Subject: Gantry palletizer for curb stones

We sell and service saws and splitters for granite and concrete yards. Our customers still stack curb stones with a forklift and two men. We want a gantry palletizer with its own infeed roller table. We expect to sell 40 a year, each to order, and yards often want small changes.

The stones are 0.8 to 1.2 m long and have rough, wet, dusty faces. Most weigh up to 200 kg and the heaviest 800 kg; all of them arrive on the table. They are packed side by side without gaps, and some layers lie crosswise. The machine must place stones anywhere in an area of 5 by 1.6 m, on pallets 144 mm high, in stacks up to 1.2 m above the floor. One stone a minute is enough.

The sawing lines deliver at 960 to 1,040 mm above the floor, depending on the yard. The halls have 6 m of clear height. The fenced area, with the table, may be 13 m long and 4.5 m wide. Forklifts fetch full pallets from the side and need 2.1 m of headroom. We deliver on one crane truck, so the machine must stay under 5 t, with no piece longer than 8 m.

Each site has 400 V three-phase, 6 bar air and a concrete floor for M20 anchors. Our own floor cabinet holds the controller and the large drives, so please leave it out.

A stone must stay held and stand still if power or air fails, a hose bursts or someone presses stop. The machine will be assessed to EN 415-4.

The build cost should stay under €60,000 without the cabinet. We would rather not pay for tooling unless the numbers carry it.

# The design

**What the stones ask for**

The sizing case is an 800 kg stone (7.85 kN) at full reach, at the lowest point, during a hard stop. I estimate 460 kg for the bridge, 270 for the carriage, 245 for the mast and 290 for the gripper. With the stone, the lift moves about 1,335 kg, the cross axis 1,605 kg and the travel 2,065 kg.

**1. A fixed frame with a travelling bridge**

A fixed bridge would need the pallets to move, and a moving floor is in the forklift's way. So four posts carry two 8,000 mm runways, and the bridge travels on top. The sides stay open to 2.42 m, under the tray brackets.

The frame is hollow section, which keeps the mass down. Its corners are bolted and dowelled, so no piece is longer than a runway.

The roller table is a separate unit, drawn set out in front of the frame. In service it slides in lengthwise between the front posts: it is 1.92 m wide, and the foot plates leave 2.26 m. Pushed in 1.3 m, it leaves 6 m of travel behind it. The gripper is 1.92 m long, so low stones that lie along the travel must have their centres about 1 m beyond the table's end. That leaves them 6 − 1 = 5 m; with 7.2 m runways and the table 2 m in, it would be 3.5 m. The bridge's first position is 775 mm in, so a 1.2 m stone is picked with 775 + 600 − 1,300 = 75 mm of it past the table's end.

**2. A rigid mast**

A rope hoist would let the stone swing. A telescope would save height, but needs a second set of guides. A rigid mast with 1,500 mm of stroke tops out at 5.19 m with its cable loop, so the 6 m hall allows the cheaper choice.

The mast is 152.4 mm square tube with a 9.53 mm wall. At the travel drives' peak of 9.2 kN the machine slows at 9,200 / 2,065 = 4.5 m/s². That bends the mast by about 13 kN m at the lower guides: 13 kN m / 233 cm³ = 56 MPa. The two travel buffers, rated 40 kN each, can stop it harder; the mast's stress in that case must be worked out before release.

**3. Gripping by the ends**

Tight packing leaves no room for jaws at the long sides, and suction leaks on split faces. Two jaws therefore close on the ends, opening from 600 to 1,400 mm.

I want twice the stone's weight in friction. At a friction of 0.42 that takes about 19 kN a pad. At 6 bar each cylinder would need a bore of about 203 mm. Instead, a 7.2:1 air-oil booster feeds 80 mm cylinders: 4.32 MPa × 5,616 mm² × π/4 = 19.1 kN. The pads then hold 2 × 0.42 × 19.1 = 16 kN.

- The pads sit 470 mm below the cylinder rods, and the rods stand 178 mm from the beam's centre line. With block pairs 168 mm apart, a block takes 19.1 × (470 + 178) / 168 / 2 = 37 kN. Roller blocks rated 119 kN static carry it.
- Two racks and an idler keep the jaws centred. High pressure comes only once a sensor at each pad sees the stone.
- Check valves on the cylinders lock the oil in without air, power or hose. The model has no accumulator yet, so how long the grip lasts as oil cools or leaks must be worked out and tested.

**4. Drives**

| Axis | Needs | Has |
|---|---|---|
| Travel | 2.1 kN for 1 m/s² | 3.68 kN, two pinions |
| Cross | 1.6 kN for 1 m/s² | 2.45 kN |
| Lift | 13.1 kN to hold | 16.1 kN rated, 28 kN peak, 35 kN brake |
| Wrist | about 265 N m to reach 45°/s in 1 s, with stone and gripper taken as a 1.92 m bar | 550 N m |

- **Travel:** one motor on one side would drag the far end when the carriage stands off centre. Each runway therefore has its own rack and servo, kept in step by absolute encoders.
- **Cross:** it uses the same servo and pinion, at 20:1 instead of 15:1.
- **Lift:** the pinion's middle is 64.5 mm from the reducer. Overhung, its tooth load of 13.9 kN would give 897 N m, against 600 N m for 15 kN at mid-shaft. A spherical roller bearing beyond the pinion takes 64.5 / 98.5 = 65%, or 9.1 kN, and the reducer 4.8 kN.
- **Wrist:** it turns from −5 to 185° on a slewing ring, for the crosswise layers.

Polyurethane buffers end the travel, cross, lift and wrist strokes. The loaded bridge at 0.75 m/s carries 581 J and meets two buffers of 700 J each.

**5. Straight guides on welded steel**

Machining a welded 8 m runway would cost too much. Each rail is set true by laser in a 3 mm bed of steel-filled epoxy, and each flanged block in a 1.5 mm bed. One rail size serves travel, cross and lift. The blocks have double wipers, but the rails lie open to wet stone dust, and their life in it is still to be proved by a trial.

**6. The table**

An 800 mm stone must always rest on two shafts, which sets their pitch at 400 mm. Fifteen hexagon shafts drive 120 rollers without keys. Four linked screw jacks move the roller tops from 953 to 1,053 mm.

As the middle of an uneven 800 kg stone passes over a shaft, that shaft may carry it all. A 25.4 mm hexagon would see 7,848 N × 855 mm / 4 / 1,707 mm³ = 983 MPa, reversed every turn, and may break. The hexagons therefore measure 38.1 mm, which cuts this to 983 / 1.5³ = 291 MPa. Their larger bearings need 130 mm rollers, to keep the stones clear of the middle row.

**How the pieces are made**

- **Tubes, channels and bars:** sawn, drilled and welded. Changing a length needs no tool.
- **Plates:** laser-cut to their outlines; tapped and fitted holes are finished afterwards. The 31.75 mm chain arm is plasma-cut.
- **Bearing and reducer seats on the lift drive:** bored in line after welding.
- **Gripper sleeves and arms:** welded from S355; most of the frame is S235.
- **Idler:** 16MnCr5, hobbed and case-hardened.
- **Pads:** natural rubber vulcanised to turned holders, with a tread for water and dust.
- **Rollers:** injection-moulded TPU. At 4,800 a year they are the one large series. Whether that carries the injection mould, and 80 pads a year theirs, isn't shown until both moulds are priced.
- **Bought:** rails, racks, servos, reducers, slewing ring, cylinders, booster, jacks, pillow blocks and energy chains.

**Cables and hoses**

Cables climb the right front post and cross to the bridge, carriage and mast in three energy chains. The oil hose runs down inside the mast to a rotary union, so nothing winds up at the wrist.

**Assembly and service**

1. Anchor the posts; bolt on the runways; dowel and then bolt the cross beams.
2. Bed the long rails, fit the racks and lower the bridge.
3. Fit the cross rails, the bridge's energy chain and the carriage.
4. Raise the mast from below; fit the carriage's energy chain, the lift drive and the chain arm.
5. Hang slewing ring, flange and gripper.
6. Fit the mast's energy chain and the box; lay hoses and cables.
7. Build the table separately and push it in.

Slots under the lift drive set its backlash. A hole in the gripper flange gives access to the wrist pinion, once the cylinder under it is taken off.

**Check against the brief**

| Target | Verdict |
|---|---|
| Hold and lift 800 kg | Lift: met, 13.1 kN of 16.1 kN rated. Grip: to be tested, since the friction of 0.42 is assumed and the stones are wet |
| 800 kg on the table | To be tested: a roller shaft may see 983 / 1.5³ = 291 MPa, reversed every turn |
| Stones 0.8–1.2 m | Met: 0.6–1.4 m |
| Area 5 × 1.6 m | Met with the table 1.3 m in: 6 × 1.8 m at most, and 6 − 1 = 5 m for low stones; 6.6 × 1.8 m without the table |
| Stack to 1.2 m | Met: pad centres reach 133 to 1,633 mm |
| One stone a minute | To be tested: for the farthest stone, 6.6 m out and back at 0.75 m/s take 18 s, and 1.2 m down and up at 0.31 m/s take 8 s, without speeding up, slowing down and gripping |
| Infeed 960–1,040 mm | Met: 953–1,053 mm |
| Hall height 6 m | Met: 5.19 m |
| Fenced area 13 × 4.5 m | To be checked: 12.9 × 3.7 m with the gripper's sweep and the table 1.3 m in, which leaves 0.1 m of length for the fence |
| Headroom 2.1 m | Met: 2.42 m, with the gripper parked clear of the pallet |
| Under 5 t, pieces up to 8 m | Met: estimated 3.98 t; 8 m |
| Safe hold, EN 415-4 | To be tested and assessed |
| 400 V, 6 bar, M20 anchors | Drawn for all three; the anchors' pull in a buffer stop is still to be calculated |
| €60,000 | Not costed; cut stock, epoxy beds, shared drives and small cylinders serve it, but the parts list must be priced before release |

Weak spots:

- **Roller shafts.** An uneven 800 kg stone may put 291 MPa on a single shaft, reversed every turn; a 200 kg stone gives 73 MPa. Whether the shafts last at 291 MPa in water and dust isn't proved, so their fatigue strength there must be worked out, and heavy stones still need a load test.
- **Runway sag.** With the carriage at one side, a runway takes 16 kN. Taken as hinged on its posts, it sags about 21 mm at mid-span, which the lift position must allow for.
- **Roll.** The 100 mm pads resist little turning, so heavy stones must be gripped over their centre of gravity. How far off it they may be held in a hard stop is open; if that is too little, the pads must grow.
- **Fence.** The table stands out 4.5 m before the frame, the frame is 8 m long and the gripper sweeps 0.4 m past it: 12.9 m of the 13 m. Before release the fence's place and its distance from the gripper must be worked out. The model has no fence yet.

design.py (build123d, millimetres) builds the pieces and their assembly, and ends with product, the parts list, where each made piece names the folder of its shop programs. Its other words: bodies: what moves as one, the first standing still; joins: how the copies of a body hold; joints: a tree, each at 0 in the pose drawn; stops: copies that meet at the end of a range; couples: gears, screws, belts and cables; cables: drawn only; order: each copy with the way it comes from, and how far; show: about six seconds of the product at work; stands: false if it is held, hung or bolted down; mounted: what a wall, door or bench holds; yearly: how many are made in a year; spec: the ratings, loads, sizes and flows of such a product; drives: what moves each axis; tools: tool points with their payload. Part 1 of 6:

FILE: design.py
"""Gantry palletizer for curb stones, with its roller table. x runs along the bridge, y along the runways."""
import math
from collections import defaultdict, namedtuple
from contextlib import contextmanager

from build123d import *


def row(first, pitch, count):
    return [first + pitch * k for k in range(count)]


def centred(pitch, count):
    return row(-pitch * (count - 1) / 2, pitch, count)


def grid(a, b):
    return [(i * a / 2, j * b / 2) for i in (-1, 1) for j in (-1, 1)]


def circle(d, count, start=45):
    turns = [math.radians(start + 360 * k / count) for k in range(count)]
    return [(d / 2 * math.cos(t), d / 2 * math.sin(t)) for t in turns]


# ---------------------------------------------------------------- Stock and standard sizes
T1, T2, T3, T5, T6, T8, T10, T13, T19, T25, T32 = 1.52, 2.66, 3.04, 4.76, 6.35, 7.94, 9.53, 12.7, 19.05, 25.4, 31.75
PITCH = {4: 0.7, 5: 0.8, 6: 1, 8: 1.25, 10: 1.5, 12: 1.75, 16: 2, 20: 2.5}
CLEAR = {4: 4.5, 5: 5.5, 6: 6.6, 8: 9, 10: 11, 12: 13.5, 16: 17.5, 20: 22}  # ISO 273, medium
CAP_HEAD = {4: (7, 3), 5: (8.5, 4), 6: (10, 5), 8: (13, 6), 10: (16, 8), 12: (18, 10), 16: (24, 14)}  # ISO 4762: head, key
HEX_HEAD = {10: (16, 6.4), 12: (18, 7.5), 16: (24, 10), 20: (30, 12.5)}  # ISO 4017: across flats, height
WASHERS = {8: (8.4, 16, 1.6), 12: (13, 24, 2.5), 20: (21, 37, 3)}  # ISO 7089: bore, outside, thickness
SHIM_T = 1.5  # laminated 2.5 thick and peeled to fit, which takes up what welding moves
# The weldments are too long for the mill, so the guides' seats and shoulders are cast in steel-filled epoxy after welding: each rail is
# set true to 0.03 by laser while its bed cures, and the blocks' beds take their form from the blocks on those rails
RAIL_BED, BLOCK_BED, BED_SHOULDER, BLOCK_BED_L = 3, 1.5, 4, 80
SUNK_HEAD = 2.24  # ISO 10642: head over thread diameter
VENT_D = 4  # in every tube that is welded shut
LEAD_IN = 0.5
EDGE_BREAK = 0.3  # on cut edges that a hand meets
SIDES = (-1, 1)
UP, DOWN, RIGHT, LEFT, BACK, FRONT = (0, 0, 1), (0, 0, -1), (1, 0, 0), (-1, 0, 0), (0, 1, 0), (0, -1, 0)

Tube = namedtuple("Tube", "w h wall r")
Open = namedtuple("Open", "w h wall")  # channel or angle
Guide = namedtuple("Guide", "rail_w rail_h screw sink_d sink_depth block_w block_l height gap across along tap tap_depth")
Servo = namedtuple("Servo", "flange flange_t pilot circle screw shaft_d shaft_l key length torque")
Reducer = namedtuple("Reducer", "d length pilot circle screw shaft_d shaft_l key_w key_h end_screw torque")
Gear = namedtuple("Gear", "module teeth face hub")
Rack = namedtuple("Rack", "module side")
Bearing = namedtuple("Bearing", "bore d width shoulder")
Circlip = namedtuple("Circlip", "groove_d groove_w margin d t")
Buffer = namedtuple("Buffer", "d length thread joules kilonewtons")
Chain = namedtuple("Chain", "w pitch radius fixed moving legs")  # fixed, moving: the straight runs as drawn; legs: what rolls with the loop

HG35 = Guide(34, 29, 8, 14, 12, 100, 112, 48, 7.5, 82, 62, 10, 18)  # HGR35 rail, HGW35CC block
RG35 = Guide(34, 30, 8, 14, 12, 70, 125, 44, 6, 50, 50, 8, 10)  # size 35 roller rail, low narrow block
RAIL_SEAT = T13 + RAIL_BED
GUIDE_H = RAIL_SEAT + HG35.height + BLOCK_BED  # from the tube's face to the plate that rides on it
GUIDE_PLAY = 0.04
SERVO_80 = Servo(80, 8, 70, 90, 5, 19, 35, 6, 150, 2.4)
SERVO_130 = Servo(130, 12, 110, 145, 8, 22, 55, 6, 190, 4.8)
SERVO_180 = Servo(180, 18, 114.3, 200, 12, 35, 79, 10, 290, 17.5)
PL80 = Reducer(80, 105, 60, 70, 6, 20, 50, 6, 2.5, 6, 110)
PL120 = Reducer(115, 160, 80, 100, 10, 25, 55, 8, 3, 10, 230)
PL160 = Reducer(160, 220, 110, 145, 12, 40, 80, 12, 3, 12, 700)
SERVO_RPM, EFFICIENCY, SERVO_PEAK, REDUCER_PEAK = 3000, 0.92, 2.5, 1.6  # peaks as multiples of the rated torque
PILOT_L, SHOULDER, PILOT_PLAY, MOTOR_KEY_H = 4, 5, 0.04, 2.5
HUB_WALL, HUB_SCREW = 7, 20  # a reducer's input hub, and its set screw from the servo's flange
SOCKET_OUT, SOCKET_BACK, SOCKET_L = 14, 30, 22  # a servo's angled socket: from its side, from its tail, to its mouth
PINION = Gear(3, 24, 30, 45)
LIFT_PINION = Gear(4, 20, 40, 62)
WRIST_PINION = Gear(3, 20, 23, 36)
SLEW_GEAR = Gear(3, 100, 30, 280)
IDLER, IDLER_ROOT_R = Gear(3, 62, 30, 32), 1.1
BACKLASH = 0.15
RACK_3, RACK_4 = Rack(3, 29), Rack(4, 39)
SHAFT_CAPS = {PL80: (30, 6), PL120: (40, 9), PL160: (50, 22)}  # diameter, and height of the screw's seat
PINION_PROUD = 0.5  # past the shaft's end, so that the cap clamps it
LIFT_BEARING = Bearing(30, 62, 25, 36)  # BS2-2206-2RS, outboard of the lift pinion
CIRCLIP = Circlip(28.6, 1.6, 2.1, 35.6, 1.5)  # DIN 471, 30 x 1.5
CAP_RECESS, CAP_PLAY, CAP_SINK_D, JOURNAL_GRIP = 4, 0.01, 20, 0.01  # the lift pinion's recess centres its cap, whose journal is k5
JOURNAL_Z = CAP_RECESS + 1.5  # the bearing's shoulder, from the cap's seat
CIRCLIP_Z = JOURNAL_Z + LIFT_BEARING.width
LIFT_CAP_L = CIRCLIP_Z + CIRCLIP.groove_w + CIRCLIP.margin
BUFFER, DROP_BUFFER = Buffer(80, 80, 12, 700, 40), Buffer(100, 80, 12, 1090, 63)
RISE_BUFFER, WRIST_BUFFER, BUFFER_STUD = Buffer(63, 50, 10, 270, 25), Buffer(50, 40, 10, 125, 16), 16
CHAIN_H, LINK_H, LINK_WALL, LINK_PLAY, CHAIN_PAD, CHAIN_END = 69, 56, 2.5, 0.2, 9, 30  # CHAIN_H: over the end brackets
CHAIN_SCREWS = [(18, -12), (18, 12)]  # from the chain's end, and across it
CHAIN_SCREW_L = {3: 12, T8: 16, T13: 20}  # by the thickness under the head
SWITCH_GAP = 4  # half of its range
SWITCH_L, SWITCH_W, SWITCH_T, SWITCH_HOLES, SWITCH_TAIL = 68, 40, 24, 26, 12
RACK_TAP, RACK_SINK = 16, 9
GROMMET_WALL, GROMMET_GRIP = 2.5, 1.025


def pitch_r(gear):
    return gear.module * gear.teeth / 2


def pitch_h(rack):
    return rack.side - rack.module


# ---------------------------------------------------------------- Frame
WIDTH, LENGTH, HEIGHT = 2540, 8000, 2700
RUNWAY = Tube(114.3, 228.6, T8, 12)
POST = Tube(101.6, 228.6, T8, 14)
CROSS_BEAM = Tube(114.3, 203.2, T8, 12)
RUNWAY_L, ROOT_GAP, RING_WALL, RING_PLAY = 6000, 6, 20, 0.2  # the saw's longest; welded through onto a backing ring, two metres before the rear end
RUNWAY_END_L = LENGTH - 2 * T6 - RUNWAY_L - ROOT_GAP
SPLICE_Y = T6 + RUNWAY_L + ROOT_GAP / 2
RUNWAY_Z = HEIGHT - RUNWAY.h
RUNWAY_X = (WIDTH - RUNWAY.w) / 2  # from the frame's middle, as are all x of frame and bridge
INNER_X = WIDTH / 2 - RUNWAY.w
POST_Y = 170
POST_L = RUNWAY_Z - 2 * T19 - T13
FOOT_W, FOOT_L, ANCHORS = 170, 350, grid(105, 290)
HEAD_W, HEAD_L, HEAD_BOLTS = RUNWAY.w, 326, grid(64, 280)
CORNER_W, CORNER_H = 200, 294
CORNER_BOLTS = [(160, -40), (160, -150), (160, -255), (45, -255)]  # from the frame's end, and from its top
CORNER_DOWELS, DOWEL_D, DOWEL_L = [(160, -95), (102, -255)], 12, 30
CROSS_BEAM_L = 2 * (INNER_X - T19 - T13)
PAD_W = 50.8
RAIL_PITCH = 80
LONG_RAIL_L, LONG_RAIL_HOLES = 7520, 94
SHORT_PAD_L = LONG_RAIL_L - RUNWAY_L  # at the front, so that the long pad bridges the splice
RAIL_L, RAIL_HOLES = 2400, 30
MAST_RAIL_L, MAST_RAIL_HOLES = 2240, 28
LEDGE_W, LEDGE_L, LEDGE_Z = 50.8, 6800, 2576
LEDGE_PITCH, LEDGE_SPLICE = 170, RUNWAY_L - LEDGE_L / 2  # two bars, since the rack is longer than the saw's longest
LEDGE_SCREWS, GUSSETS = row(-3290, LEDGE_PITCH, 40), row(-3025, 340, 19)
LEDGE_HOLE = 10  # ISO 273, coarse, for M8: takes up the pitch error over the rack's length
GUSSET_W, GUSSET_H = 42, 45
RACK_OUT = 29  # the long rack's middle, from the runway's face
STOP_W, STOP_H, STOP_Z, STOP_RIB_L, STOP_RIBS = 82, 82, 2651, 40, 46
BUFFER_X = INNER_X - STOP_W + BUFFER.d / 2
REAR_BUFFER_X, REAR_STOP_Y = 1050, LENGTH - CROSS_BEAM.w - T19 / 2  # on the rear cross beam, where the carriage never passes
CAM_STRIP, CAM_STRIP_L, CAM_STRIP_Y, CAM_STRIP_Z = Open(25.4, 25.4, 3), 1230, (825, 7250), 2658
TRAVEL_FLAG_L, TRAVEL_FLAG_OUT = 160, 19  # a dog on each strip trips the switch half its length before the buffer
TRAY, TRAY_L, TRAY_Y, TRAY_X = Open(127, 44.45, 3), 2367, 330, WIDTH / 2 + 85
TRAY_BRACKETS = (300, 2050)
AIR_UNIT_Z, AIR_UNIT_HOLES = 1550, [(-30, 48), (30, 48)]
DUMP_COIL = (-10, 0, 60)  # the plug of the air unit's dump valve
INLET_Y, DUCT_Y = 65, 45  # from the post's middle
INLET_Z, INLET_W, INLET_H, INLET_D, INLET_HOLES = 900, 160, 360, 90, (-220, 220)
INLET_GLANDS = {"right": (-50, 24), "switch": (-50, 66), "left": (0, 24), "cross": (0, 66), "lift": (50, 66), "box": (50, 24)}
INLET_SOCKETS = [(-40, 40, 23), (40, 40, 23), (-40, -40, 23), (40, -40, 23), (-40, -120, 40), (40, -120, 12)]  # place and thread
BUTTON_D, BUTTON_H, INLET_BUTTON_Z = 40, 30, 125

# ---------------------------------------------------------------- Bridge
BRIDGE_Y, TRAVEL = 1275, (-500, 6100)
BRIDGE_BEAM, BEAM_Y = Tube(127, 177.8, T10, 14), 355
END_PLATE_Z = HEIGHT + GUIDE_H
END_PLATE_L, END_PLATE_OUT, END_PLATE_IN, END_TAB_IN = 880, 61, 75, 150  # its reach out and in from the rail, and that of the drive's tab
TRAVEL_BLOCKS = (-240, 240)
END_RIB_W = 38.1  # carries the blocks' load to the beams
BEAM_RIBS, BEAM_RIB_L, BEAM_RIB_Z = (-1125, -1102, -1057), 80, 2845
BRIDGE_Z = END_PLATE_Z + T19
BRIDGE_TOP = BRIDGE_Z + BRIDGE_BEAM.h
BRIDGE_BEAM_L = WIDTH - 2 * T6
TIE, TIE_L, TIE_IN = Tube(88.9, 50.8, T8, 12), 2 * BEAM_Y - BRIDGE_BEAM.w, 54
TRAVEL_DRIVE_Y, TRAVEL_DRIVE_Z = -340, LEDGE_Z + SHIM_T + pitch_h(RACK_3) + pitch_r(PINION)
LEDGE_Y = BRIDGE_Y + TRAVEL_DRIVE_Y + sum(TRAVEL) / 2
TRAVEL_FLANGE_X = INNER_X - RACK_OUT + PINION.face / 2 - PINION_PROUD - PL120.shaft_l
HANGER_W, HANGER_BELOW = 136, 62
STRIKER_W, STRIKER_H = 76.2, END_PLATE_Z - STOP_Z + BUFFER.d / 2
FRONT_STOP_Y = BRIDGE_Y + TRAVEL[0] + TRAVEL_DRIVE_Y - HANGER_W / 2 - T19 - BUFFER.length - T19 / 2
REAR_STRIKER_L = 101.6  # reaches from one wall of the beam to the other
REAR_STRIKER_Y = REAR_STOP_Y - T19 / 2 - BUFFER.length - REAR_STRIKER_L / 2 - BRIDGE_Y - TRAVEL[1]
TRAVEL_SWITCH_Y, TRAVEL_SWITCH_Z = -60, CAM_STRIP_Z + T19 + SWITCH_GAP + SWITCH_L - SWITCH_TAIL
CROSS_RAIL_Y = 335
CROSS_DRIVE = (190, 450)  # on the carriage
CROSS_RACK_Y = CROSS_DRIVE[1] - pitch_r(PINION) - pitch_h(RACK_3)
RACK_PITCH = 125
RACK_L, RACK_HOLES = 1880, centred(RACK_PITCH, 15)
CROSS_RACK_L, CROSS_RACK_HOLES = 2000, centred(RACK_PITCH, 16)  # stays in mesh over the buffers' stroke
RACK_BAR_W, CROSS_RACK_BAR_T, RACK_HOLE_UP = 38.1, 23.81, {RACK_3: 11, RACK_4: 15}
CROSS_RACK_Z = BRIDGE_TOP + CROSS_RACK_BAR_T
CROSS_STOP_W, TIE_Z = 76.2, BRIDGE_TOP - 6 - TIE.h / 2
TIE_X = WIDTH / 2 - TIE_IN
CROSS_TRAY, CROSS_TRAY_L, CROSS_TRAY_X, CROSS_TRAY_Y, CROSS_TRAY_Z = Open(101.6, 44.45, TRAY.wall), 1600, 340, 750, 2820
BRIDGE_DUCT_Y = BEAM_Y - (BRIDGE_BEAM.w + CROSS_TRAY.w) / 2
DUCT_L, DUCT_Z, BRIDGE_DUCT_AT = 1000, 1290, (-300, 2816)  # the same channel, on the post and inside the bridge

# ---------------------------------------------------------------- Carriage; x and y from the mast's axis
MAST_X, CROSS, LIFT = 1455, (-1085, 715), (-1170, 330)
MAST = Tube(152.4, 152.4, T10, 14)
CARRIAGE_Z = BRIDGE_TOP + GUIDE_H
DECK_Z = CARRIAGE_Z + T19
CARRIAGE_W, CARRIAGE_FRONT, CARRIAGE_BACK = 500, -410, 525
CROSS_BLOCKS = grid(370, 2 * CROSS_RAIL_Y)
CHEEK_X = MAST.w / 2 + GUIDE_H
CHEEK_W, CHEEK_Z0, CHEEK_Z1 = 164, 2590, 3285
CHEEK_HEELS = (-120, CHEEK_W / 2)  # the ends of its lower edge, which carries the buffer seat
LIFT_BLOCKS = (2650, 3176)  # the upper pair stays on its rails over the drop buffer's whole stroke
RIB_W, RIB_H = 70, CHEEK_Z1 - DECK_Z
WING_Y, WING_TIP, WING_KNEE = 265, 40, 2875  # the cheeks spread under the carriage plate
CHEEK_WEBS, CHEEK_WEB_Z, WEB_SNIPE, WELD_LAND = (-89, 156), 2690, 25, 12  # two webs shut the cheeks into a box
CROSS_STOP_X = (CROSS[1] - CROSS[0]) / 2 + CHEEK_X + T19 + BUFFER.length
CROSS_STOP_L = TIE_X - TIE.w / 2 - CROSS_STOP_X
LANDING_W, LANDING_L, LANDING_Y, DROP_BUFFER_X, BUFFER_SEAT_L, BUFFER_SEAT_W = 101.6, 135, -50, -133, 55, 63.5
RISE_BUFFER_X, RISE_BUFFER_Y = -120, -85  # before the mast's blocks, clear of the rack ledge over the cross buffer's stroke
BUFFER_SEAT_X = RISE_BUFFER_X - (RISE_BUFFER.d - BUFFER_SEAT_L) / 2
DROP_PLATE_X, RAIL_GAP = (-190, -99), 3
LIFT_DRIVE_X, LIFT_DRIVE_Z = -85, DECK_Z + 103
LIFT_BAR_T = T32  # stands the rack off the mast, so that the pinion's outer bearing has room
LIFT_RACK_X, LIFT_RACK_Y, LIFT_RACK_Z = LIFT_DRIVE_X + pitch_r(LIFT_PINION) + pitch_h(RACK_4), MAST.h / 2 + LIFT_BAR_T, 3570
LIFT_SHAFT_GAP, LIFT_BAR_OFFSET = 3, 6  # the pinion and its cap run clear of the welded mast and rack bar
LIFT_FLANGE_Y = LIFT_RACK_Y + LIFT_SHAFT_GAP + CAP_RECESS + PL160.shaft_l
LIFT_AXIS_H = LIFT_DRIVE_Z - DECK_Z - T13  # above the drive's foot
PEDESTAL_W, PEDESTAL_STEM, PEDESTAL_TIE = 86, 60, 38.1  # carries the outer bearing, between rack and mast
PEDESTAL_Y = LIFT_RACK_Y - LIFT_SHAFT_GAP  # its face toward the pinion
PEDESTAL_TIE_L = LIFT_FLANGE_Y - T19 - PEDESTAL_Y
LIFT_PLATE_W, LIFT_PLATE_ABOVE, LIFT_RIB_W, LIFT_RIB_H = 220, 105, 70, 150
LIFT_RIBS, LIFT_FOOT_W, LIFT_FOOT_Y, LIFT_FOOT_SLOT = 182, 290, (-33, 85), 3  # the slots set the backlash
LIFT_FOOT_SCREWS = [(x, y + 44) for x, y in grid(244, 40)]
WIRE_HOLE, WIRE_HOLE_AT = 25, (110, -115)
WINDOW_NOTCH = (-62, 70, 151)  # for rack and flags: left, right, back
BOX_W, BOX_D, BOX_H, BOX_X, BOX_Y = 290, 240, 510, -75, -275
BOX_Z = DECK_Z + T13
BOX_BEND, BOX_RIM, BOX_SCREWS = 2, 22, grid(220, 170)
BOX_BAR_W = 25.4
DOOR_W, DOOR_H = 260, 480
SEAL_W, SEAL_T, DOOR_GAP = 7, 4, 2.8  # foam, squeezed by 30%
LAMP_AT, LAMP_HOLE, LOCK_AT, LOCK_HOLE = (-10, 170), 22.5, (98, 0), 19.5  # from the door's middle
HINGE_D, HINGE_L, HINGE_PIN, HINGE_OUT, HINGE_Z = 10, 25, 5, 11, 160
HINGE_PLAY = {-1: 0.1, 1: 1.5}  # the lower eye carries the door, and the upper one leaves room for what welding moves
LOCK_BITE = 8  # of the lock's tongue behind the rim
PANEL_THREAD, PANEL_NUT_T, GLAND_H, LAMP_DEPTH = 12, 4, 24, 40
GLANDS, GLAND_D, GLAND_HOLE = [(-105, 222), (-115, -218), (-70, -218), (100, -218)], 25, 25.5  # in the back wall, from its middle
PANEL_W, PANEL_H, PANEL_SCREWS, PANEL_POST_D, PANEL_POST_L = 236, 370, grid(210, 344), 15.875, 14
DIN_L, DIN_X, DIN_ZS, DIN_HOLES = 146, -42, (80, -95), (-66, 66)
AMPLIFIER_AT, AMPLIFIER_SIZE, AMPLIFIER_HOLES = (72, 40), (55, 170, 160), (-88, 88)
EARTH_AT, POST_EARTH_Y, EARTH_LUG_L, EARTH_LUG_T, LOCK_WASHER_T = (-64, 170), -70, 16, 1, 0.5
MODULES = {  # on a 35 mm rail to EN 60715: width, depth, height, rail, place along it
    "Terminal strip": (42, 45, 55, 0, -38),
    "Breaker": (18, 70, 85, 0, -5),
    "Power supply": (40, 113, 125, 0, 36),
    "Bus coupler": (80, 70, 100, 1, -18),
    "Safety relay": (22.5, 110, 100, 1, 42),
}
PUMP_AT, PUMP_H, PUMP_HOLES = (240, -350), 68, (-42, 42)
BOOSTER_AT, BOOSTER_D, BOOSTER_H, BOOSTER_BASE, BOOSTER_BASE_T, BOOSTER_SCREWS = (160, 185), 170, 600, 180, 30, grid(150, 150)
BOOSTER_PORT_X, BOOSTER_PORT_Z, BOOSTER_VALVES, BOOSTER_PORTS = -105, 240, (-20, 50), {"oil": 0, "open": 24, "air": 38}
AIR_BAR, BOOST, RELIEF_BAR, CYLINDER_BAR, OIL_HOSE_BEND = 6, 7.2, 50, 70, 90
GREASE_D, CROSS_GREASE_AT, LIFT_GREASE_AT = 4, (110, 414), (-pitch_r(LIFT_PINION), 95)  # the lines end over the racks' teeth
CHAIN_TAB_X, CHAIN_TAB_W, CHAIN_TAB_Y, CHAIN_POST_T = 40, 50.8, (480, 795), 38.1
FLAG_W, FLAG_L, FLAG_X, CROSS_FLAG_W, CROSS_FLAG_L = 25.4, 80, 48, 76.2, 200  # each trips half its length before the buffer
CROSS_SWITCH_AT, LIFT_SWITCH_AT = (0, -245), (FLAG_X, LIFT_RACK_Y + SWITCH_GAP + SWITCH_L - SWITCH_TAIL)
CROSS_FLAG_Z = CARRIAGE_Z - SWITCH_T - SWITCH_GAP - CROSS_FLAG_W / 2

# ---------------------------------------------------------------- Mast and wrist
FLANGE_D, FLANGE_Z = 570, 1890
SERVICE_HOLE, SERVICE_TURN = 84, -135  # in the flange, for the wrist pinion and the reducer's screws
SLEW_H, SLEW_STEP, SLEW_BORE, SLEW_RACE, SLEW_BALL = 56, 10, 82, 170, 18
SLEW_INNER, SLEW_OUTER = circle(110, 8, 22.5), circle(240, 12, 15)
SLEW_SINK, SLEW_TAP = 12, 26
SLEW_Z = FLANGE_Z + T19
FOOT_Z = SLEW_Z + SLEW_H
MAST_Z = FOOT_Z + T19
MAST_TOP = CHEEK_Z1 + T19 + DROP_BUFFER.length - LIFT[0]
MAST_L = MAST_TOP - T19 - MAST_Z
MAST_STOP_TOP = CHEEK_Z0 - T19 - T25 - RISE_BUFFER.length - LIFT[1]
MAST_STOP_W, MAST_STOP_NOTCHES, MAST_STOP_NOTCH = 95, row(32, 22, 7), 9
LIFT_RAIL_Z = MAST_TOP - DROP_BUFFER.length - 8 - MAST_RAIL_L / 2
WRIST, WRIST_DRIVE_TURN = (-5, 185), -54  # the drive stands before the mast's corner, clear of the runway at full cross and lift
WRIST_DRIVE_R = pitch_r(SLEW_GEAR) + pitch_r(WRIST_PINION)
WRIST_STOP_R, WRIST_STOP_W, WRIST_STOP_H = 180, 50.8, SLEW_H - 4
UNION_D, UNION_L, UNION_SCREWS, UNION_HOLE, UNION_ROTOR_D, UNION_ROTOR_L = 78, 68, circle(64, 4), 50, 50, 62
UNION_ARM_Y, UNION_ARM_T = 56, 6
MAST_FOOT_CORNERS, MAST_FOOT_NOSE = [(208, -100), (208, -30), (175, 30), (175, 100)], 55  # those of its right half
CABLE_HOLE, CAP_HOLE_X, MAST_CABLE_HOLE = 76, 20, (-38, 85)
CHAIN_ARM, CHAIN_ARM_X, CHAIN_ARM_TONGUE, CHAIN_ARM_SCREWS = Open(82, 53, T6), (-257, -24), DROP_BUFFER_X - LANDING_W / 2, grid(108, 108)
LIFT_CHAIN_X, LIFT_CHAIN_BOTTOM, LIFT_LOOP_Z = -222, DECK_Z + 130, 4835
TROUGH_Z = MAST_TOP + T32
LIFT_CHAIN_TOP = TROUGH_Z + CHAIN_ARM.h
CHAIN_LUG_W, CHAIN_LUG_H = 50.8, 42

LIFT_CHAIN = Chain(74, 60, 160, LIFT_LOOP_Z - LIFT_CHAIN_BOTTOM, LIFT_LOOP_Z - LIFT_CHAIN_TOP, (800, 196))
CROSS_CHAIN = Chain(90, 50, 150, 1215, 550, (910, 545))  # bends its cables at eight diameters or more
TRAVEL_CHAIN = Chain(115, 91, 175, 3400, 3090, (3320, 1858))
TRAVEL_CHAIN_Y = -150  # its moving end, from the bridge's middle
TRAY_Z = BRIDGE_Z + T13 - 2 * TRAVEL_CHAIN.radius - TRAY.wall
CROSS_CHAIN_Z = CROSS_TRAY_Z + TRAY.wall + CHAIN_H / 2 + 2 * CROSS_CHAIN.radius  # its moving run
CHAIN_TAB_Z = CROSS_CHAIN_Z - CHAIN_H / 2 - T13
TOW_ARM_X = (RUNWAY_X + 30, TRAY_X + 55)

# ---------------------------------------------------------------- Gripper; z from the beam's middle
GRIP_Z, GRIP_L, GRIP_W, WEB_H = 1773, 1920, 127, 76.2
GRIP_TOP = WEB_H / 2 + T13
WEB_Y = GRIP_W / 2 - T6  # the webs' outer faces
IDLER_WINDOW = (200, 38)
RISER_X, RISER_W, RISER_L, RISER_SCREWS = 229, 50.8, 101.6, (-32, 32)
RISER_H = FLANGE_Z - GRIP_Z - GRIP_TOP
STROKE, OPENING = 400, 1400
JAW_RAIL_L, JAW_RAIL_Y, JAW_RAIL_HOLES = 700, 36, centred(RAIL_PITCH / 2, 17)
JAW_RAIL_X = (GRIP_L - JAW_RAIL_L) / 2
SLEEVE_X, SLEEVE_L, SLEEVE_W, SLEEVE_PEAK = 828, 226, 190.5, 25  # the top plate reaches further inward
JAW_BLOCKS = (729, 897)
SLEEVE_TOP, SLEEVE_BOTTOM = GRIP_TOP + RAIL_BED + RG35.height + BLOCK_BED, -GRIP_TOP - 6
SLEEVE_Y = pitch_r(IDLER) - IDLER.module - T2  # the side plates' outer faces
JAW_RACK_Y = pitch_r(IDLER) + pitch_h(RACK_3)
JAW_RACK_X, JAW_RACK_TEETH_TO, JAW_RACK_SCREWS = (-29, 805), 450, row(735, 25, 3)
JAW_RACK_THREAD, SHIM_L = 12, 90  # tightened to 130 N m, on faces masked from paint
SHIM_X = JAW_RACK_SCREWS[1]
ARM_W, ARM_INNER, ARM_OUTER, ARM_FLARE, ARM_TIP = 100, 770, 882, 730, 812
ARM_TOP, ARM_WAIST, ARM_KNEE, ARM_BOTTOM = SLEEVE_BOTTOM - T25, -265, -393, -517
ARM_SET_IN = 6
PAD_Z, PAD_D, PAD_T, HOLDER_T, NECK_D, SPIGOT_D, SPIGOT_L = -470, 100, 10, 22, 60, 25, 10
PAD_SCREWS, PAD_TAP_DEPTH, SPIGOT_PLAY = circle(43, 4), 20, 0.3
RECESS_D, RECESS_DEPTH, PAD_DRAFT, TREAD, TREAD_DEPTH = 90, 3, 0.5, centred(16, 5), 2
HOLDER_L = ARM_INNER + ARM_SET_IN - OPENING / 2 - PAD_T
CYLINDER_SIDE, CYLINDER_BORE, BARREL_D, CYLINDER_L, CYLINDER_HOLES = 104, 80, 92, 480, grid(76, 76)
CYLINDER_X, CYLINDER_Y, CYLINDER_COVER, PISTON_ROD_D, ROD_OUT = 200, 178, 25, 28, 24
CYLINDER_PORTS, PORT_H, CYLINDER_TAP = (-CYLINDER_COVER / 2, CYLINDER_COVER / 2 - CYLINDER_L), 12, 19
CHECK_L, CHECK_W, CHECK_H = 50, 36, 28  # the check valve on the rod end's port
CYLINDER_TAIL = CYLINDER_X - CYLINDER_L - SHIM_T
BRACKET_H, BRACKET_OUT = 2 * GRIP_TOP, CYLINDER_Y + 54
LUG_X, LUG_H, LUG_OUT, LUG_RIB_L, LUG_RIB_Z = 840, -2 * SLEEVE_BOTTOM, CYLINDER_Y + 34, 115, 38
PUSH_ROD_D, ROD_THREAD, ROD_STUD, PUSH_ROD_TAP = 31.75, 20, 28, 35  # both ends are tightened to 200 N m, which is 50 kN
PUSH_ROD_FLATS, PISTON_FLATS, FLATS_L = 27, 24, 24
ROD_BUSH_D, ROD_BUSH_BORE, ROD_BUSH_HEAD, ROD_BUSH_HEAD_T = 28, 20.5, 44, 8
LUG_HOLE, ROD_FLOAT = 30, 1.5  # the rod floats in the lug, and pulls it through a spherical washer
BALL_WASHER_BORE, BALL_WASHER_D, BALL_WASHER_T = 31, 56, 19  # DIN 6319 C and D
ROD_BUSH_L = ROD_FLOAT + T19 + BALL_WASHER_T + ROD_BUSH_HEAD_T
PUSH_ROD_X = CYLINDER_X + ROD_OUT + STROKE
PUSH_ROD_L = LUG_X - ROD_FLOAT - WASHERS[ROD_THREAD][2] - PUSH_ROD_X
AXLE_D, AXLE_TAP, AXLE_HEAD, AXLE_HEAD_T, RUNNING_PLAY = 25, 24, 31, 4, 0.06
AXLE_L = 2 * GRIP_TOP - 1.5  # ends inside the beam's top, so that its cap clamps it
BUSH_GRIP, BUSH_FLANGE, BUSH_FLANGE_T = 0.07, 40, 2  # the idler rides on the flange
IDLER_BOSS_D, IDLER_BOSS_H = 50.8, (WEB_H - IDLER.face) / 2 - BUSH_FLANGE_T
RACK_GUIDE_L, RACK_GUIDE_OUT, RACK_GUIDE_PLAY = 50.8, 127, 0.2
VALVE_AT, VALVE_SIZE, VALVE_HOLES, VALVE_PORT_DEPTH = (40, -195), (150, 44, 32), (-45, 45), 20
STONE_SENSOR_Z = -290
TOUCH_Z = PAD_Z + PAD_D / 2 + 6  # a touch sensor in each arm looks over the pad's rim
TOUCH_D, TOUCH_L, TOUCH_THREAD, TOUCH_NOSE, TOUCH_HOLE, TOUCH_NUT = 24, 30, 18, 18, 18.5, 24

# ---------------------------------------------------------------- Roller table; x along it and y across, from its middle
TABLE_AT, TABLE_TURN = (1968, -1118, 0), 4  # set out before the frame, beyond the jaws' reach; in a plant it stands lengthwise between the posts
BASE_L, BASE_TOP, SPAN = 3000, 523.9, 1710
LEG, BASE_BEAM = Tube(165.1, 101.6, T6, 9), Tube(101.6, 203.2, T6, 9)
LEG_X = (BASE_L - LEG.w) / 2
LEG_L = BASE_TOP - T13 - T6
JACK_BASE, JACK_BASE_T, JACK_BOLTS, JACK_TUBE_HOLE = (150, 96), 14, grid(120, 64), 50
JACK_D, JACK_H, JACK_SCREW_D, JACK_HEAD_D, JACK_HEAD_T, JACK_HEAD_BOLTS = 92, 110, 30, 106, 14, grid(44, 76)
WORM_X, WORM_Z, WORM_D, WORM_THREAD_D, WORM_L, JACK_LIFT = -28, 48, 15.875, 25.5, 95, 100
JACK_RATIO, JACK_LEAD, WORM_HEX, WORM_HEX_L = 24, 6, 13, 10
COUPLING_D, COUPLING_L, COUPLING_BORE, COUPLING_SCREWS = 38.1, 64, 16, (-16, 16)
MITRE_SIDE, MITRE_FOOT_L, MITRE_FOOT_T, MITRE_SCREWS, MITRE_GEAR = 70, 120, 9, grid(50, 100), (19, 29)
MITRE_HUB_D, MITRE_HUB_L, MITRE_SET_SCREW, MITRE_STUB, MITRE_PLATE = 32, 104, 44, 105, (101.6, 130)
OIL_PLUG_Z = 84
CHANNEL, CHANNEL_Z, DECK_X, DECK_L = Open(114.3, 44.45, 11.11), 719.9, 100, 5800  # carries the end bearings' whole feet
CHANNEL_Y = SPAN / 2 + 25  # the webs' outer faces
BED_Z = CHANNEL_Z + CHANNEL.w
MIDDLE_RAIL = Open(57.15, 44.45, CHANNEL.wall)
BEARER, BEARERS = Tube(57.15, 57.15, T5, 7), row(-2080, 810, 7)
JACK_PAD = (150, 106)
SHAFT_PITCH = 400
SHAFTS = [DECK_X + x for x in centred(SHAFT_PITCH, 15)]
SHAFT_D, SHAFT_PLAY, SHAFT_Y = 38.1, 0.08, (-942, 876)  # hexagon bar, whose flats drive the rollers
PILLOW_H, PILLOW_L, PILLOW_W, PILLOW_FOOT, PILLOW_BOLTS, PILLOW_D = 54, 190, 54, 20, 146, 104  # UCP209
PILLOW_SLOT_L, PILLOW_SLOT_W = 21, 17  # UCP209; a washer bridges each slot
INSERT_D, INSERT_Y, INSERT_SCREW = 56, (-19, 30), 24
SHAFT_Z = BED_Z + PILLOW_H
ROLLER_D, ROLLER_L, ROLLER_WALL, ROLLER_SPOKE, ROLLER_WEB, ROLLER_SPOKES, ROLLER_HUB = 130, 150, 5.4, 4.8, 3, 10, 52
ROLLER_BORE, ROLLER_LAND, DRAFT, CORE_DRAFT = 37.5, 16, 0.6, 1.05  # the bore grips the shaft at its middle
ROLLERS = [side * y for side in SIDES for y in row(135, 195, 4)]
SPROCKET_TEETH, LINK, LINK_ROLLER, LINK_PLATE, TOOTH_W = 17, 12.7, 8.51, 11.8, 7.2  # chain 08B-1, ISO 606
SPROCKET_R = LINK / 2 / math.sin(math.pi / SPROCKET_TEETH)
SPROCKET_HUB = 2 * SPROCKET_R - LINK_PLATE - 0.2
SPROCKET_L, SPROCKET_ROWS, SPROCKET_PIN = 54, (25, 45), 9  # from the shaft's end
GEARMOTOR_X, GEARMOTOR_Z, GEARMOTOR_BOLTS, GEARMOTOR_PLATE = SHAFTS[0] + 253, 785, grid(170, 44), 210
MOTOR_AXIS, MOTOR_BOX_X, MOTOR_BOX_Y = (115, -63), (140, 220), 220  # from the gearmotor's flange and output
COVER = Open(69.85, 139.7, 2)  # an angle section, since the brake is too short to fold it
COVER_X, COVER_L, COVER_Y, COVER_TOP = 135, 5800, -950, 948
COVER_SCREWS, COVER_HOLE_IN = [SHAFTS[k] + SHAFT_PITCH / 2 for k in (0, 2, 4, 6, 8, 10, 12, 13)], 35
OUTPUT_D, OUTPUT_KEY_W, OUTPUT_KEY_H, CHAIN_TAKE_UP = 25, 8, 3, 5  # key to DIN 6885
GEARMOTOR_HOLE, SPRING_PIN_D, SPRING_PIN_L = 32, 6, 50
COVER_BRACKET_W, COVER_BRACKET_REACH, COVER_BRACKET_HOLE, COVER_BRACKET_BEND = 40, 48, 35, 8
COVER_BRACKET_H = COVER_TOP - COVER.wall - BED_Z + 17  # lapped on the channel's web
GUARD_W, GUARD_T, GUARD_HOLE = 63.5, 3, 14  # shuts the cover from below, on both sides of the hood
HOOD_W, HOOD_Z, HOOD_POSTS, HOOD_POST_Z, CHAIN_GAP = 146, (735, COVER_TOP - COVER.h - 0.5), (-57, 57), 794, 4  # round the drive sprocket
HOOD_D = -COVER_Y - CHANNEL_Y
GUARD_XS, DRIVE_GUARD_XS = (GEARMOTOR_X + HOOD_W / 2, DECK_X + DECK_L / 2), (COVER_X - COVER_L / 2, GEARMOTOR_X - HOOD_W / 2)
DRIVE_CHAIN_Y, DRIVE_CHAIN_W = SHAFT_Y[0] + SPROCKET_ROWS[1], 14
HOOD_NOTCH = DRIVE_CHAIN_W / 2 + CHAIN_GAP - DRIVE_CHAIN_Y - CHANNEL_Y
GUARD_SLOT, HOOD_SLOT = (-2622, -2562), (768, 789)  # the lower strand passes through both, with less than a finger's room
GUIDE_ARMS = row(-2040, 1560, 4)
GUIDE_ARM, GUIDE_ARM_Y, GUIDE_LEG_H, GUIDE_LEG_W = Tube(50.8, 50.8, T8, 10), (-876, 25), 24, 31.75
GUIDE_POST, GUIDE_POST_Y, GUIDE_FOOT_L, GUIDE_FOOT_SCREWS, GUIDE_SLOT = 38.1, -774, 180, (-58, 58), 40
GUIDE_BAR_H, GUIDE_BAR_W, GUIDE_BAR_Z, GUIDE_GROOVE = 36, 25, 1020, (9, 2.5)
GUIDE_SCREW_SINK = 0.3  # under the face that the stones slide along
GUIDE_COUNTERSINK = SUNK_HEAD * 6 + 2 * GUIDE_SCREW_SINK
GUIDE_HOLES = row(GUIDE_ARMS[0] - 660, 60, 91)
GUIDE_BAR_X = (GUIDE_HOLES[0] - 40, GUIDE_HOLES[-1] + 40)
GUIDE_FOOT_Z = BED_Z + GUIDE_LEG_H + GUIDE_ARM.h
GUIDE_POST_H = GUIDE_BAR_Z + GUIDE_BAR_H / 2 - GUIDE_FOOT_Z - T6
TABLE_SOCKET, TABLE_SOCKET_HOLES = (90, 50, 60), (-42, 42)
STOP_BUTTONS, STOP_BOX, STOP_BOX_HOLES = [DECK_X + x for x in centred(5200, 2)], (70, 52, 70), (-46, 46)  # on the far channel
TIES_ALONG, TIES_ACROSS, TIE_W, TIE_T, MOTOR_CABLE_D = (-1240, -985, -610, -170), (-635, -310), 7.6, 1.4, 12
LEG_TIE_Z = 303


# ================================================================ Features
ON_BASE = (Align.CENTER, Align.CENTER, Align.MIN)
CUT = Mode.SUBTRACT
ALONG_Y = Plane((0, 0, 0), x_dir=LEFT, z_dir=BACK)  # a section that stands upright and runs along +y


def block(xs, ys, zs, mode=Mode.ADD):
    with Locations(Vector(sum(xs), sum(ys), sum(zs)) / 2):
        Box(*(abs(b - a) for a, b in (xs, ys, zs)), mode=mode)


def both(size):
    return (-size / 2, size / 2)


def boss(points, along, d, length, mode=Mode.ADD):
    with Locations(*[Plane(p, z_dir=along).location for p in points]):
        Cylinder(d / 2, length, align=ON_BASE, mode=mode)


def drill(points, along, d, depth):
    boss(points, along, d, depth, CUT)


def countersink(points, along, d, angle=90):
    with Locations(*[Plane(p, z_dir=along).location for p in points]):
        Cone(d / 2, 0, d / 2 / math.tan(math.radians(angle / 2)), align=ON_BASE, mode=CUT)


def core_depth(d, depth):
    return depth + 3 * PITCH[d]


def tap_blind(points, along, d, depth):
    core = round(d - PITCH[d], 1)
    drill(points, along, d, depth)
    drill(points, along, core, core_depth(d, depth))
    countersink([Vector(p) + Vector(along) * core_depth(d, depth) for p in points], along, core, 118)


def lead_in(x, y, z, d):
    """The chamfer at the top of a pilot bore."""
    with Locations((x, y, z - LEAD_IN)):
        Cone(d / 2, d / 2 + LEAD_IN, LEAD_IN, align=ON_BASE, mode=CUT)


def holes(points, d):
    with Locations(*points):
        Circle(d / 2, mode=CUT)


def panel(xs, ys, r=0, mode=Mode.ADD):
    with Locations((sum(xs) / 2, sum(ys) / 2)):
        if r:
            RectangleRounded(abs(xs[1] - xs[0]), abs(ys[1] - ys[0]), r, mode=mode)
        else:
            Rectangle(abs(xs[1] - xs[0]), abs(ys[1] - ys[0]), mode=mode)


def outline(*points, mode=Mode.ADD):
    area = sum(a[0] * b[1] - b[0] * a[1] for a, b in zip(points, points[1:] + points[:1]))
    Polygon(*(points if area > 0 else points[::-1]), align=None, mode=mode)


def turned(*points):
    """A half section (radius, z), to be revolved about z."""
    with BuildSketch(Plane.XZ) as section:
        outline(*points)
    return section.sketch


def tube_section(tube, plane=Plane.XY):
    with BuildSketch(plane) as section:
        RectangleRounded(tube.w, tube.h, tube.r)
        RectangleRounded(tube.w - 2 * tube.wall, tube.h - 2 * tube.wall, tube.r - tube.wall, mode=CUT)
    return section.sketch


def channel_section(channel, plane):
    with BuildSketch(plane) as section:
        panel(both(channel.w), (0, channel.h))
        panel(both(channel.w - 2 * channel.wall), (channel.wall, channel.h), mode=CUT)
    return section.sketch


def hexagon(flats, z=0):
    """Two of its flats face along x."""
    with BuildSketch(Plane.XY.offset(z)) as section:
        RegularPolygon(flats / 2, 6, major_radius=False, rotation=30)
    return section.sketch


def angle_section(angle, plane):
    with BuildSketch(plane) as section:
        panel((0, angle.w), (0, angle.wall))
        panel((0, angle.wall), (0, angle.h))
    return section.sketch


def rib_section(width, height, land=12, relief=0):
    """A gusset with its square corner at the origin; the relief clears a weld bead."""
    corner = [(0, relief), (relief, 0)] if relief else [(0, 0)]
    with BuildSketch() as section:
        outline(*corner, (width, 0), (width, land), (land, height), (0, height))
    return section.sketch


def folded_angle(across, down, t, r, plane):
    """Sheet folded once: its outer corner at the origin, one leg along +x and one along -y of the plane."""
    with BuildSketch(plane) as section:
        RectangleRounded(4 * across, 4 * down, r + t, align=(Align.MIN, Align.MAX))
        with Locations((t, -t)):
            RectangleRounded(4 * across, 4 * down, r, align=(Align.MIN, Align.MAX), mode=CUT)
        panel((0, across), (-down, 0), mode=Mode.INTERSECT)
    return section.sketch


def polar(r, angle):
    return (r * math.cos(angle), r * math.sin(angle))

def gear_section(gear, z=0):
    """Involute teeth of 20 degrees, one of them on +x."""
    r, pressure = pitch_r(gear), math.radians(20)
    base, tip, root = r * math.cos(pressure), r + gear.module, r - 1.25 * gear.module
    start, step = max(base, root), 2 * math.pi / gear.teeth

    def half(radius):
        roll = math.acos(base / radius)
        return step / 4 - BACKLASH / 2 / r + math.tan(pressure) - pressure - math.tan(roll) + roll

    radii = (start, (start + tip) / 2, tip)
    with BuildSketch(Plane.XY.offset(z)) as section:
        edges = []
        for a in row(0, step, gear.teeth):
            for side in SIDES:
                edges.append(Edge.make_three_point_arc(*(polar(q, a + side * half(q)) for q in radii)))
                if start > root:
                    edges.append(Edge.make_line(polar(root, a + side * half(start)), polar(start, a + side * half(start))))
            edges.append(Edge.make_three_point_arc(*(polar(tip, a + k * half(tip)) for k in (-1, 0, 1))))
            edges.append(Edge.make_line(polar(root, a + half(start)), polar(root, a + step - half(start))))
        add(Face(Wire(edges)))
    return section.sketch


def rack_section(rack, xs, gap_at, plane, teeth_to=None):
    """Its back on the plane's x axis and its teeth toward +y, with a gap at gap_at."""
    step, slope = math.pi * rack.module, math.tan(math.radians(20))
    top, floor = step / 4 + BACKLASH / 2 + rack.module * slope, step / 4 + BACKLASH / 2 - 1.25 * rack.module * slope
    first = math.ceil((xs[0] + step / 2 - gap_at) / step)
    last = math.floor(((teeth_to or xs[1]) - step / 2 - gap_at) / step)
    root = rack.side - 2.25 * rack.module
    teeth = [(gap_at + k * step + dx, y) for k in range(last, first - 1, -1)
             for dx, y in ((top, rack.side), (floor, root), (-floor, root), (-top, rack.side))]
    return plane * Face(Wire.make_polygon([(xs[0], 0), (xs[1], 0), (xs[1], rack.side), *teeth, (xs[0], rack.side)]))


def rail_section(guide, play=0):
    w, h, waist = guide.rail_w / 2 + play, guide.rail_h, guide.rail_w / 8
    side = [(w, 0), (w, 0.3 * h + play), (w - waist, 0.42 * h + play), (w - waist, 0.58 * h - play), (w, 0.72 * h - play), (w, h + play)]
    with BuildSketch(Plane.YZ) as section:
        outline(*side, *[(-y, z) for y, z in side[::-1]])
    return section.sketch


def block_screws(guide, x=0, y=0, across=False):
    """The four screws of a block at x, y, whose rail runs along x, or across it."""
    pattern = grid(guide.across, guide.along) if across else grid(guide.along, guide.across)
    return [(x + a, y + b) for a, b in pattern]


def shifted(points, x, y):
    return [(a + x, b + y) for a, b in points]


def flat_bar(length, width, t, points=(), d=0):
    """A bar along x, centred, on z = 0, with through holes."""
    with BuildPart() as bar:
        with BuildSketch():
            Rectangle(length, width)
            if points:
                holes(points, d)
        extrude(amount=t)
    return bar.part


def tube_cap(tube, t):
    with BuildPart() as cap:
        with BuildSketch():
            RectangleRounded(tube.w, tube.h, tube.r)
        extrude(amount=t)
    return cap.part


def beam(tube, length, vent=True):
    """A tube along x, centred on the origin, vented underneath."""
    with BuildPart() as part:
        extrude(tube_section(tube, Plane.YZ), length / 2, both=True)
        if vent:
            drill([(0, 0, -tube.h / 2)], UP, VENT_D, tube.wall)
    return part.part


# ================================================================ Frame
def make_post():
    with BuildPart() as post:
        extrude(tube_section(POST), POST_L)
        drill([(0, POST.h / 2, 100)], FRONT, VENT_D, POST.wall)
    return post.part


def make_service_post():
    """The right front post, tapped for the air unit, the inlet box and the earth screw."""
    with BuildPart() as post:
        add(make_post())
        drill([(-POST.w / 2, y, AIR_UNIT_Z + z - T19) for y, z in AIR_UNIT_HOLES], RIGHT, 6, POST.wall)
        drill([(POST.w / 2, INLET_Y, INLET_Z + z - T19) for z in INLET_HOLES], LEFT, 6, POST.wall)
        drill([(POST.w / 2, POST_EARTH_Y, INLET_Z - T19)], LEFT, 4, POST.wall)
    return post.part


def make_foot_plate():
    with BuildPart() as plate:
        with BuildSketch():
            RectangleRounded(FOOT_W, FOOT_L, 10)
            holes(ANCHORS, CLEAR[20])
        extrude(amount=T19)
    return plate.part


def make_head_plate():
    with BuildPart() as plate:
        with BuildSketch():
            RectangleRounded(HEAD_W, HEAD_L, 5)
            holes(HEAD_BOLTS, CLEAR[16])
        extrude(amount=T13)
    return plate.part


def make_seat_plate():
    with BuildPart() as plate:
        with BuildSketch():
            RectangleRounded(HEAD_W, HEAD_L, 5)
            holes(HEAD_BOLTS, 16)
        extrude(amount=T19)
    return plate.part


def make_runway():
    return beam(RUNWAY, RUNWAY_L)


def make_runway_end():
    return beam(RUNWAY, RUNWAY_END_L, vent=False)


def make_backing_ring():
    w, h = (size - 2 * RUNWAY.wall - RING_PLAY for size in RUNWAY[:2])
    with BuildPart() as ring:
        with BuildSketch():
            RectangleRounded(w, h, RUNWAY.r - RUNWAY.wall)
            RectangleRounded(w - 2 * RING_WALL, h - 2 * RING_WALL, 5, mode=CUT)
        extrude(amount=T19 / 2, both=True)
    return ring.part


def make_runway_cap():
    return tube_cap(RUNWAY, T6)


def corner_plate(t, bolt_d):
    with BuildPart() as plate:
        with BuildSketch():
            panel((0, CORNER_W), (-CORNER_H, 0), 5)
            holes(CORNER_BOLTS, bolt_d)
            holes(CORNER_DOWELS, DOWEL_D)
        extrude(amount=t / 2, both=True)
    return plate.part


def make_corner_pad():
    return corner_plate(T19, 16)


def make_corner_flange():
    return corner_plate(T13, CLEAR[16])


def make_cross_beam():
    return beam(CROSS_BEAM, CROSS_BEAM_L)


def rail_pad(length):
    return flat_bar(length, PAD_W, T13, [(x, 0) for x in centred(RAIL_PITCH, length // RAIL_PITCH)], HG35.screw)


def make_long_rail_pad():
    return rail_pad(RUNWAY_L)


def make_short_rail_pad():
    return rail_pad(SHORT_PAD_L)


def rack_ledge(length):
    xs = centred(LEDGE_PITCH, round(length / LEDGE_PITCH))
    return flat_bar(length, LEDGE_W, T13, [(x, RACK_OUT - LEDGE_W / 2) for x in xs], LEDGE_HOLE)


def make_rack_ledge():
    return rack_ledge(RUNWAY_L)


def make_ledge_end():
    return rack_ledge(LEDGE_L - RUNWAY_L)


def make_ledge_gusset():
    with BuildPart() as gusset:
        extrude(rib_section(GUSSET_W, GUSSET_H, relief=8), T19 / 2, both=True)
    return gusset.part


def make_travel_stop():
    with BuildPart() as stop:
        with BuildSketch():
            panel((0, STOP_W), both(STOP_H))
            holes([(INNER_X - BUFFER_X, 0)], BUFFER.thread)
        extrude(amount=T19 / 2, both=True)
    return stop.part


def make_stop_rib():
    with BuildPart() as rib:
        extrude(rib_section(STOP_W - 10, STOP_RIB_L, relief=8), T13 / 2, both=True)
    return rib.part


def make_cam_strip():
    with BuildPart() as strip:
        extrude(angle_section(CAM_STRIP, Plane.XY), CAM_STRIP_L / 2, both=True)
    return strip.part


def make_travel_flag():
    return flat_bar(TRAVEL_FLAG_L, FLAG_W, T19)


def tray(section, length, chain_end=None):
    with BuildPart() as part:
        extrude(channel_section(section, Plane.YZ), length)
        if chain_end is not None:
            drill([(chain_end + x, y, 0) for x, y in CHAIN_SCREWS], UP, CLEAR[6], section.wall)
    return part.part


TRAVEL_CHAIN_START = BRIDGE_Y + TRAVEL_CHAIN_Y + TRAVEL_CHAIN.moving - TRAVEL_CHAIN.fixed
CROSS_CHAIN_START = MAST_X - WIDTH / 2 + CHAIN_TAB_X + CROSS_CHAIN.moving - CROSS_CHAIN.fixed


def make_front_tray():
    return tray(TRAY, TRAY_L, TRAVEL_CHAIN_START - TRAY_Y)


def make_rear_tray():
    return tray(TRAY, TRAY_L)


def make_cable_duct():
    return tray(CROSS_TRAY, DUCT_L)


def make_tray_bracket():
    """Hangs on the runway's outer face; the origin is level with the tray's underside."""
    reach = TRAY_X - WIDTH / 2 + TRAY.w / 2
    with BuildPart() as bracket:
        with BuildSketch():
            outline((0, -20), (reach, -10), (reach, 0), (18, 0), (18, 110), (0, 110))
        extrude(amount=T6 / 2, both=True)
    return bracket.part


# ================================================================ Bridge
def make_bridge_beam():
    return beam(BRIDGE_BEAM, BRIDGE_BEAM_L)


def make_bridge_cap():
    return tube_cap(BRIDGE_BEAM, T6)


def make_bridge_tie():
    return beam(TIE, TIE_L)


def make_end_plate():
    """x points inward from the rail; the right one is the left one turned over."""
    with BuildPart() as plate:
        with BuildSketch():
            panel((-END_PLATE_OUT, END_PLATE_IN), both(END_PLATE_L), 5)
            panel((0, END_TAB_IN), [TRAVEL_DRIVE_Y + y for y in both(HANGER_W + 2 * T19 + 10)], 5)
            for y in TRAVEL_BLOCKS:
                holes(block_screws(HG35, 0, y, across=True), CLEAR[10])
        extrude(amount=T19 / 2, both=True)
    return plate.part


def make_end_rib():
    return flat_bar(TIE_L, END_RIB_W, T32)


def make_beam_rib():
    return flat_bar(BEAM_RIB_L, T6, T6)


def make_striker():
    """Meets a travel buffer over its whole face; x runs up to the end plate."""
    return flat_bar(STRIKER_H, STRIKER_W, T19)


def make_rear_striker():
    """Hangs under the rear beam, and meets a buffer on the frame's cross beam."""
    return flat_bar(STRIKER_W, REAR_STRIKER_L, STRIKER_H + T19)


def drive_plate(reducer, width, below, above, t):
    """The reducer bears on its top face."""
    with BuildPart() as plate:
        with BuildSketch():
            panel(both(width), (-below, above))
            holes([(0, 0)], reducer.pilot)
            holes(circle(reducer.circle, 4), CLEAR[reducer.screw])
        extrude(amount=t)
        lead_in(0, 0, t, reducer.pilot)
    return plate.part


def make_drive_hanger():
    return drive_plate(PL120, HANGER_W, HANGER_BELOW, END_PLATE_Z - TRAVEL_DRIVE_Z, T13)


def make_rail_pad():
    return rail_pad(RAIL_L)


def make_cross_rack_bar():
    return flat_bar(CROSS_RACK_L, RACK_BAR_W, CROSS_RACK_BAR_T, [(x, 0) for x in CROSS_RACK_HOLES], 8)


def make_cross_stop():
    return flat_bar(CROSS_STOP_W, CROSS_STOP_W, CROSS_STOP_L, [(0, 0)], BUFFER.thread)


def make_cross_tray():
    return tray(CROSS_TRAY, CROSS_TRAY_L, CROSS_CHAIN_START - CROSS_TRAY_X + CROSS_TRAY_L / 2)


def make_cross_tray_bracket():
    edge = CROSS_TRAY_Y - BEAM_Y - BRIDGE_BEAM.w / 2 - CROSS_TRAY.w / 2
    with BuildPart() as bracket:
        with BuildSketch():
            outline((0, -18), (edge + CROSS_TRAY.w, -12), (edge + CROSS_TRAY.w, 0), (edge - 8, 0), (12, 80), (0, 80))
        extrude(amount=T6 / 2, both=True)
    return bracket.part


def make_tow_arm():
    """Draws the travel chain's moving end along."""
    return flat_bar(TOW_ARM_X[1] - TOW_ARM_X[0], 44.45, T13, [(TRAY_X - sum(TOW_ARM_X) / 2 + y, 0) for _, y in CHAIN_SCREWS], CLEAR[6])


def make_switch_plate():
    """Hangs from the left end plate; the origin is midway between the switch's screws."""
    with BuildPart() as plate:
        with BuildSketch():
            panel(both(SWITCH_W + 10), (-20, BRIDGE_Z - TRAVEL_SWITCH_Z - 6), 3)
            holes([(x, 0) for x in both(SWITCH_HOLES)], 5)
        extrude(amount=T6)
    return plate.part


# ================================================================ Carriage
def make_carriage_plate():
    with BuildPart() as plate:
        with BuildSketch():
            panel(both(CARRIAGE_W), (CARRIAGE_FRONT, CARRIAGE_BACK), 10)
            panel(both(2 * (CHEEK_X + T19) + 0.2), both(CHEEK_W + 0.4), mode=CUT)
            panel(WINDOW_NOTCH[:2], (0, WINDOW_NOTCH[2]), 10, CUT)
            holes([CROSS_DRIVE], PL120.pilot)
            holes(shifted(circle(PL120.circle, 4), *CROSS_DRIVE), CLEAR[PL120.screw])
            for x, y in CROSS_BLOCKS:
                holes(block_screws(HG35, x, y), CLEAR[10])
            holes(shifted(LIFT_FOOT_SCREWS, LIFT_DRIVE_X, LIFT_FLANGE_Y), 12)
            holes(shifted(BOOSTER_SCREWS, *BOOSTER_AT), 10)
            holes([WIRE_HOLE_AT], WIRE_HOLE)
            holes([CROSS_GREASE_AT], CLEAR[GREASE_D])
            holes([(PUMP_AT[0], PUMP_AT[1] + y) for y in PUMP_HOLES], 6)
            holes([(x + d, y) for x, y in (CROSS_SWITCH_AT, LIFT_SWITCH_AT) for d in both(SWITCH_HOLES)], 5)
        extrude(amount=T19)
        lead_in(*CROSS_DRIVE, T19, PL120.pilot)
    return plate.part


def make_cheek():
    """x runs up the mast from the cheek's lower end. Its neck passes through the carriage plate, which lies on its wings."""
    def edge(side, web, heel):
        neck, waist, tip = side * CHEEK_W / 2, web + side * WELD_LAND, side * WING_Y
        corners = ((CHEEK_Z0, heel), (CHEEK_WEB_Z - WELD_LAND, waist), (WING_KNEE, waist), (CARRIAGE_Z - WING_TIP, tip),
                   (CARRIAGE_Z, tip), (CARRIAGE_Z, neck), (CHEEK_Z1, neck))
        return [(z - CHEEK_Z0, y) for z, y in corners]

    front, back = map(edge, SIDES, CHEEK_WEBS, CHEEK_HEELS)
    with BuildPart() as cheek:
        with BuildSketch():
            outline(*front, *back[::-1])
            for z in LIFT_BLOCKS:
                holes(block_screws(HG35, z - CHEEK_Z0), CLEAR[10])
        extrude(amount=T19 / 2, both=True)
    return cheek.part


def make_cheek_rib():
    with BuildPart() as rib:
        extrude(rib_section(RIB_W, RIB_H, land=20, relief=12), T13 / 2, both=True)
    return rib.part


def make_cheek_web():
    """Its top edge lies on y = 0. The notch clears the lift switch, whose cable passes the cut corners."""
    low = CHEEK_WEB_Z - CARRIAGE_Z
    half = [(CHEEK_X, low), (CHEEK_X, -WEB_SNIPE), (CHEEK_X - WEB_SNIPE, 0)]
    with BuildPart() as web:
        with BuildSketch():
            outline(*half, *[(-x, y) for x, y in half[::-1]])
            panel([FLAG_X + x for x in both(SWITCH_W + 8)], both(2 * SWITCH_T + 12), 5, CUT)
        extrude(amount=T10 / 2, both=True)
    return web.part


def make_landing_plate():
    return flat_bar(LANDING_L, LANDING_W, T25)


def make_drop_plate():
    """Lies on the left cheek, and reaches round the mast's rail under the drop buffer's steel face."""
    with BuildPart() as plate:
        with BuildSketch():
            panel(DROP_PLATE_X, both(LANDING_W), 5)
            panel((-MAST.w / 2 - RAIL_SEAT - HG35.rail_h - RAIL_GAP, 0), both(HG35.rail_w + 2 * RAIL_GAP), RAIL_GAP, CUT)
        extrude(amount=T19)
    return plate.part


def make_buffer_seat():
    return flat_bar(BUFFER_SEAT_L, BUFFER_SEAT_W, T19, [(RISE_BUFFER_X - BUFFER_SEAT_X, 0)], RISE_BUFFER.thread)
